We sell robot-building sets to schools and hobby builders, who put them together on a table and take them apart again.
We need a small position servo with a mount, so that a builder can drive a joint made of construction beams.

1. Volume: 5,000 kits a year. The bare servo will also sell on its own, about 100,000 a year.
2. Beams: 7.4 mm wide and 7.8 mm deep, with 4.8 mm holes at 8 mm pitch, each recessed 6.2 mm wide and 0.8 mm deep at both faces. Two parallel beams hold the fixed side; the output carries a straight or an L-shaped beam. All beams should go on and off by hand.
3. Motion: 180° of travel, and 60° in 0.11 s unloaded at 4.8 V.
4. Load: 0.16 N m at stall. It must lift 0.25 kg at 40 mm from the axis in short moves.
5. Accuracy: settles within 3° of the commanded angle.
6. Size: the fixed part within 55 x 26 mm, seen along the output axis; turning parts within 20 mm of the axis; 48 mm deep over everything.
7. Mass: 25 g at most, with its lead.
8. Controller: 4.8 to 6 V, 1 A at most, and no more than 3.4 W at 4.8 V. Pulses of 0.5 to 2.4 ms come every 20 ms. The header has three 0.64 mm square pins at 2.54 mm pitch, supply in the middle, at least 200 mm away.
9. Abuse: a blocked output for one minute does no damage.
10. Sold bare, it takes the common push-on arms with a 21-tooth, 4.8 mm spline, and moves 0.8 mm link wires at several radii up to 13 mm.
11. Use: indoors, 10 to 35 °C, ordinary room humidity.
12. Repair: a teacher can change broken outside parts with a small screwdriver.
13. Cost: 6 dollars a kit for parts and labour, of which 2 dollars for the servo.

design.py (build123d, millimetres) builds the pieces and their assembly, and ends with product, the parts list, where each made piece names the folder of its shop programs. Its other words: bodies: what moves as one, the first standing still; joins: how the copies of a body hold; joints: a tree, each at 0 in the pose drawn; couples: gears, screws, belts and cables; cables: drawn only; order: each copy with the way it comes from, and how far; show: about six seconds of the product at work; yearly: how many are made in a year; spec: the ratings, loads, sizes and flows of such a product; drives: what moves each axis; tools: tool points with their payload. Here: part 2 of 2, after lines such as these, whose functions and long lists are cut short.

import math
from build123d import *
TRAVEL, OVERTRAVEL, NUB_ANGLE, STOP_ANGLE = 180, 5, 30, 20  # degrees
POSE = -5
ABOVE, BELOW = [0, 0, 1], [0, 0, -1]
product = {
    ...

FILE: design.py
    "order": [
        {"put": ["Base plate-1"]},
        {"put": ["Face plate-1"], "from": ABOVE, "travel": 5},
        {"put": [f"Beam pin-{k}" for k in (1, 2, 3, 4)], "from": ABOVE, "travel": 12},
        {"group": "servo", "steps": [
            {"put": ["Middle case-1"]},
            {"group": "motor", "steps": [{"put": ["Motor-1", "Motor cap-1", "Motor shaft-1"]}, {"put": ["Pinion-1"], "from": ABOVE, "travel": 5}]},
            {"put": ["@motor"], "from": BELOW, "travel": 16},
            {"put": ["Potentiometer-1", "Potentiometer shaft-1"], "from": BELOW, "travel": 26},
            {"put": ["Gear pin-1"], "from": ABOVE, "travel": 12},
            {"put": ["First gear-1"], "from": ABOVE, "travel": 12},
            {"put": ["Second gear-1"], "from": ABOVE, "travel": 12},
            {"put": ["Third gear-1"], "from": ABOVE, "travel": 12},
            {"put": ["Output gear-1"], "from": ABOVE, "travel": 12},
            {"put": ["Top cover-1"], "from": ABOVE, "travel": 16},
            # The five inner wires and the lead are soldered before the board is laid in
            {"put": ["Control board-1"], "from": BELOW, "travel": 8},
            {"put": ["Bottom cover-1"], "from": BELOW, "travel": 8},
            {"put": [f"Case screw-{k}" for k in (1, 2, 3, 4)], "from": BELOW, "travel": 22},
            {"put": ["Label-1"], "from": [0, -1, 0], "travel": 5},
        ]},
        {"put": ["@servo"], "from": ABOVE, "travel": 26},
        {"put": ["Plug-1", "Plug contact-1", "Plug contact-2", "Plug contact-3"], "from": ABOVE, "travel": 5},
        {"put": ["Washer screw-1", "Washer screw-2"], "from": ABOVE, "travel": 20},
        {"put": ["Horn-1"], "from": ABOVE, "travel": 6},
        # The discs are pinned together on an anvil, so that no pressing goes through the servo
        {"group": "disc", "steps": [
            {"put": ["Lower disc-1"]},
            {"put": ["Upper disc-1"], "from": ABOVE, "travel": 6},
            {"put": ["Beam pin-5", "Beam pin-6"], "from": ABOVE, "travel": 10},
        ]},
        # The disc ends short of the beam at the lead's end, which goes on and off past it
        {"put": ["@disc"], "from": ABOVE, "travel": 10},
        {"put": ["Centre screw-1"], "from": ABOVE, "travel": 20},
    ],
    "show": [
        {"move": {"output": TRAVEL / 2 - POSE}, "seconds": 1.2},
        {"move": {"output": -TRAVEL / 2 - POSE}, "seconds": 2},
        {"move": {"output": -TRAVEL / 4 - POSE}, "seconds": 0.7},
        {"move": {"output": TRAVEL / 4 - POSE}, "seconds": 1.2},
        {"move": {"output": 0}, "seconds": 0.9},
    ],
    "spec": {"grams": 18, "volts": 4.8, "watts": 3.4, "loads": [{"joint": "output", "newton_metres": 0.16}]},
}
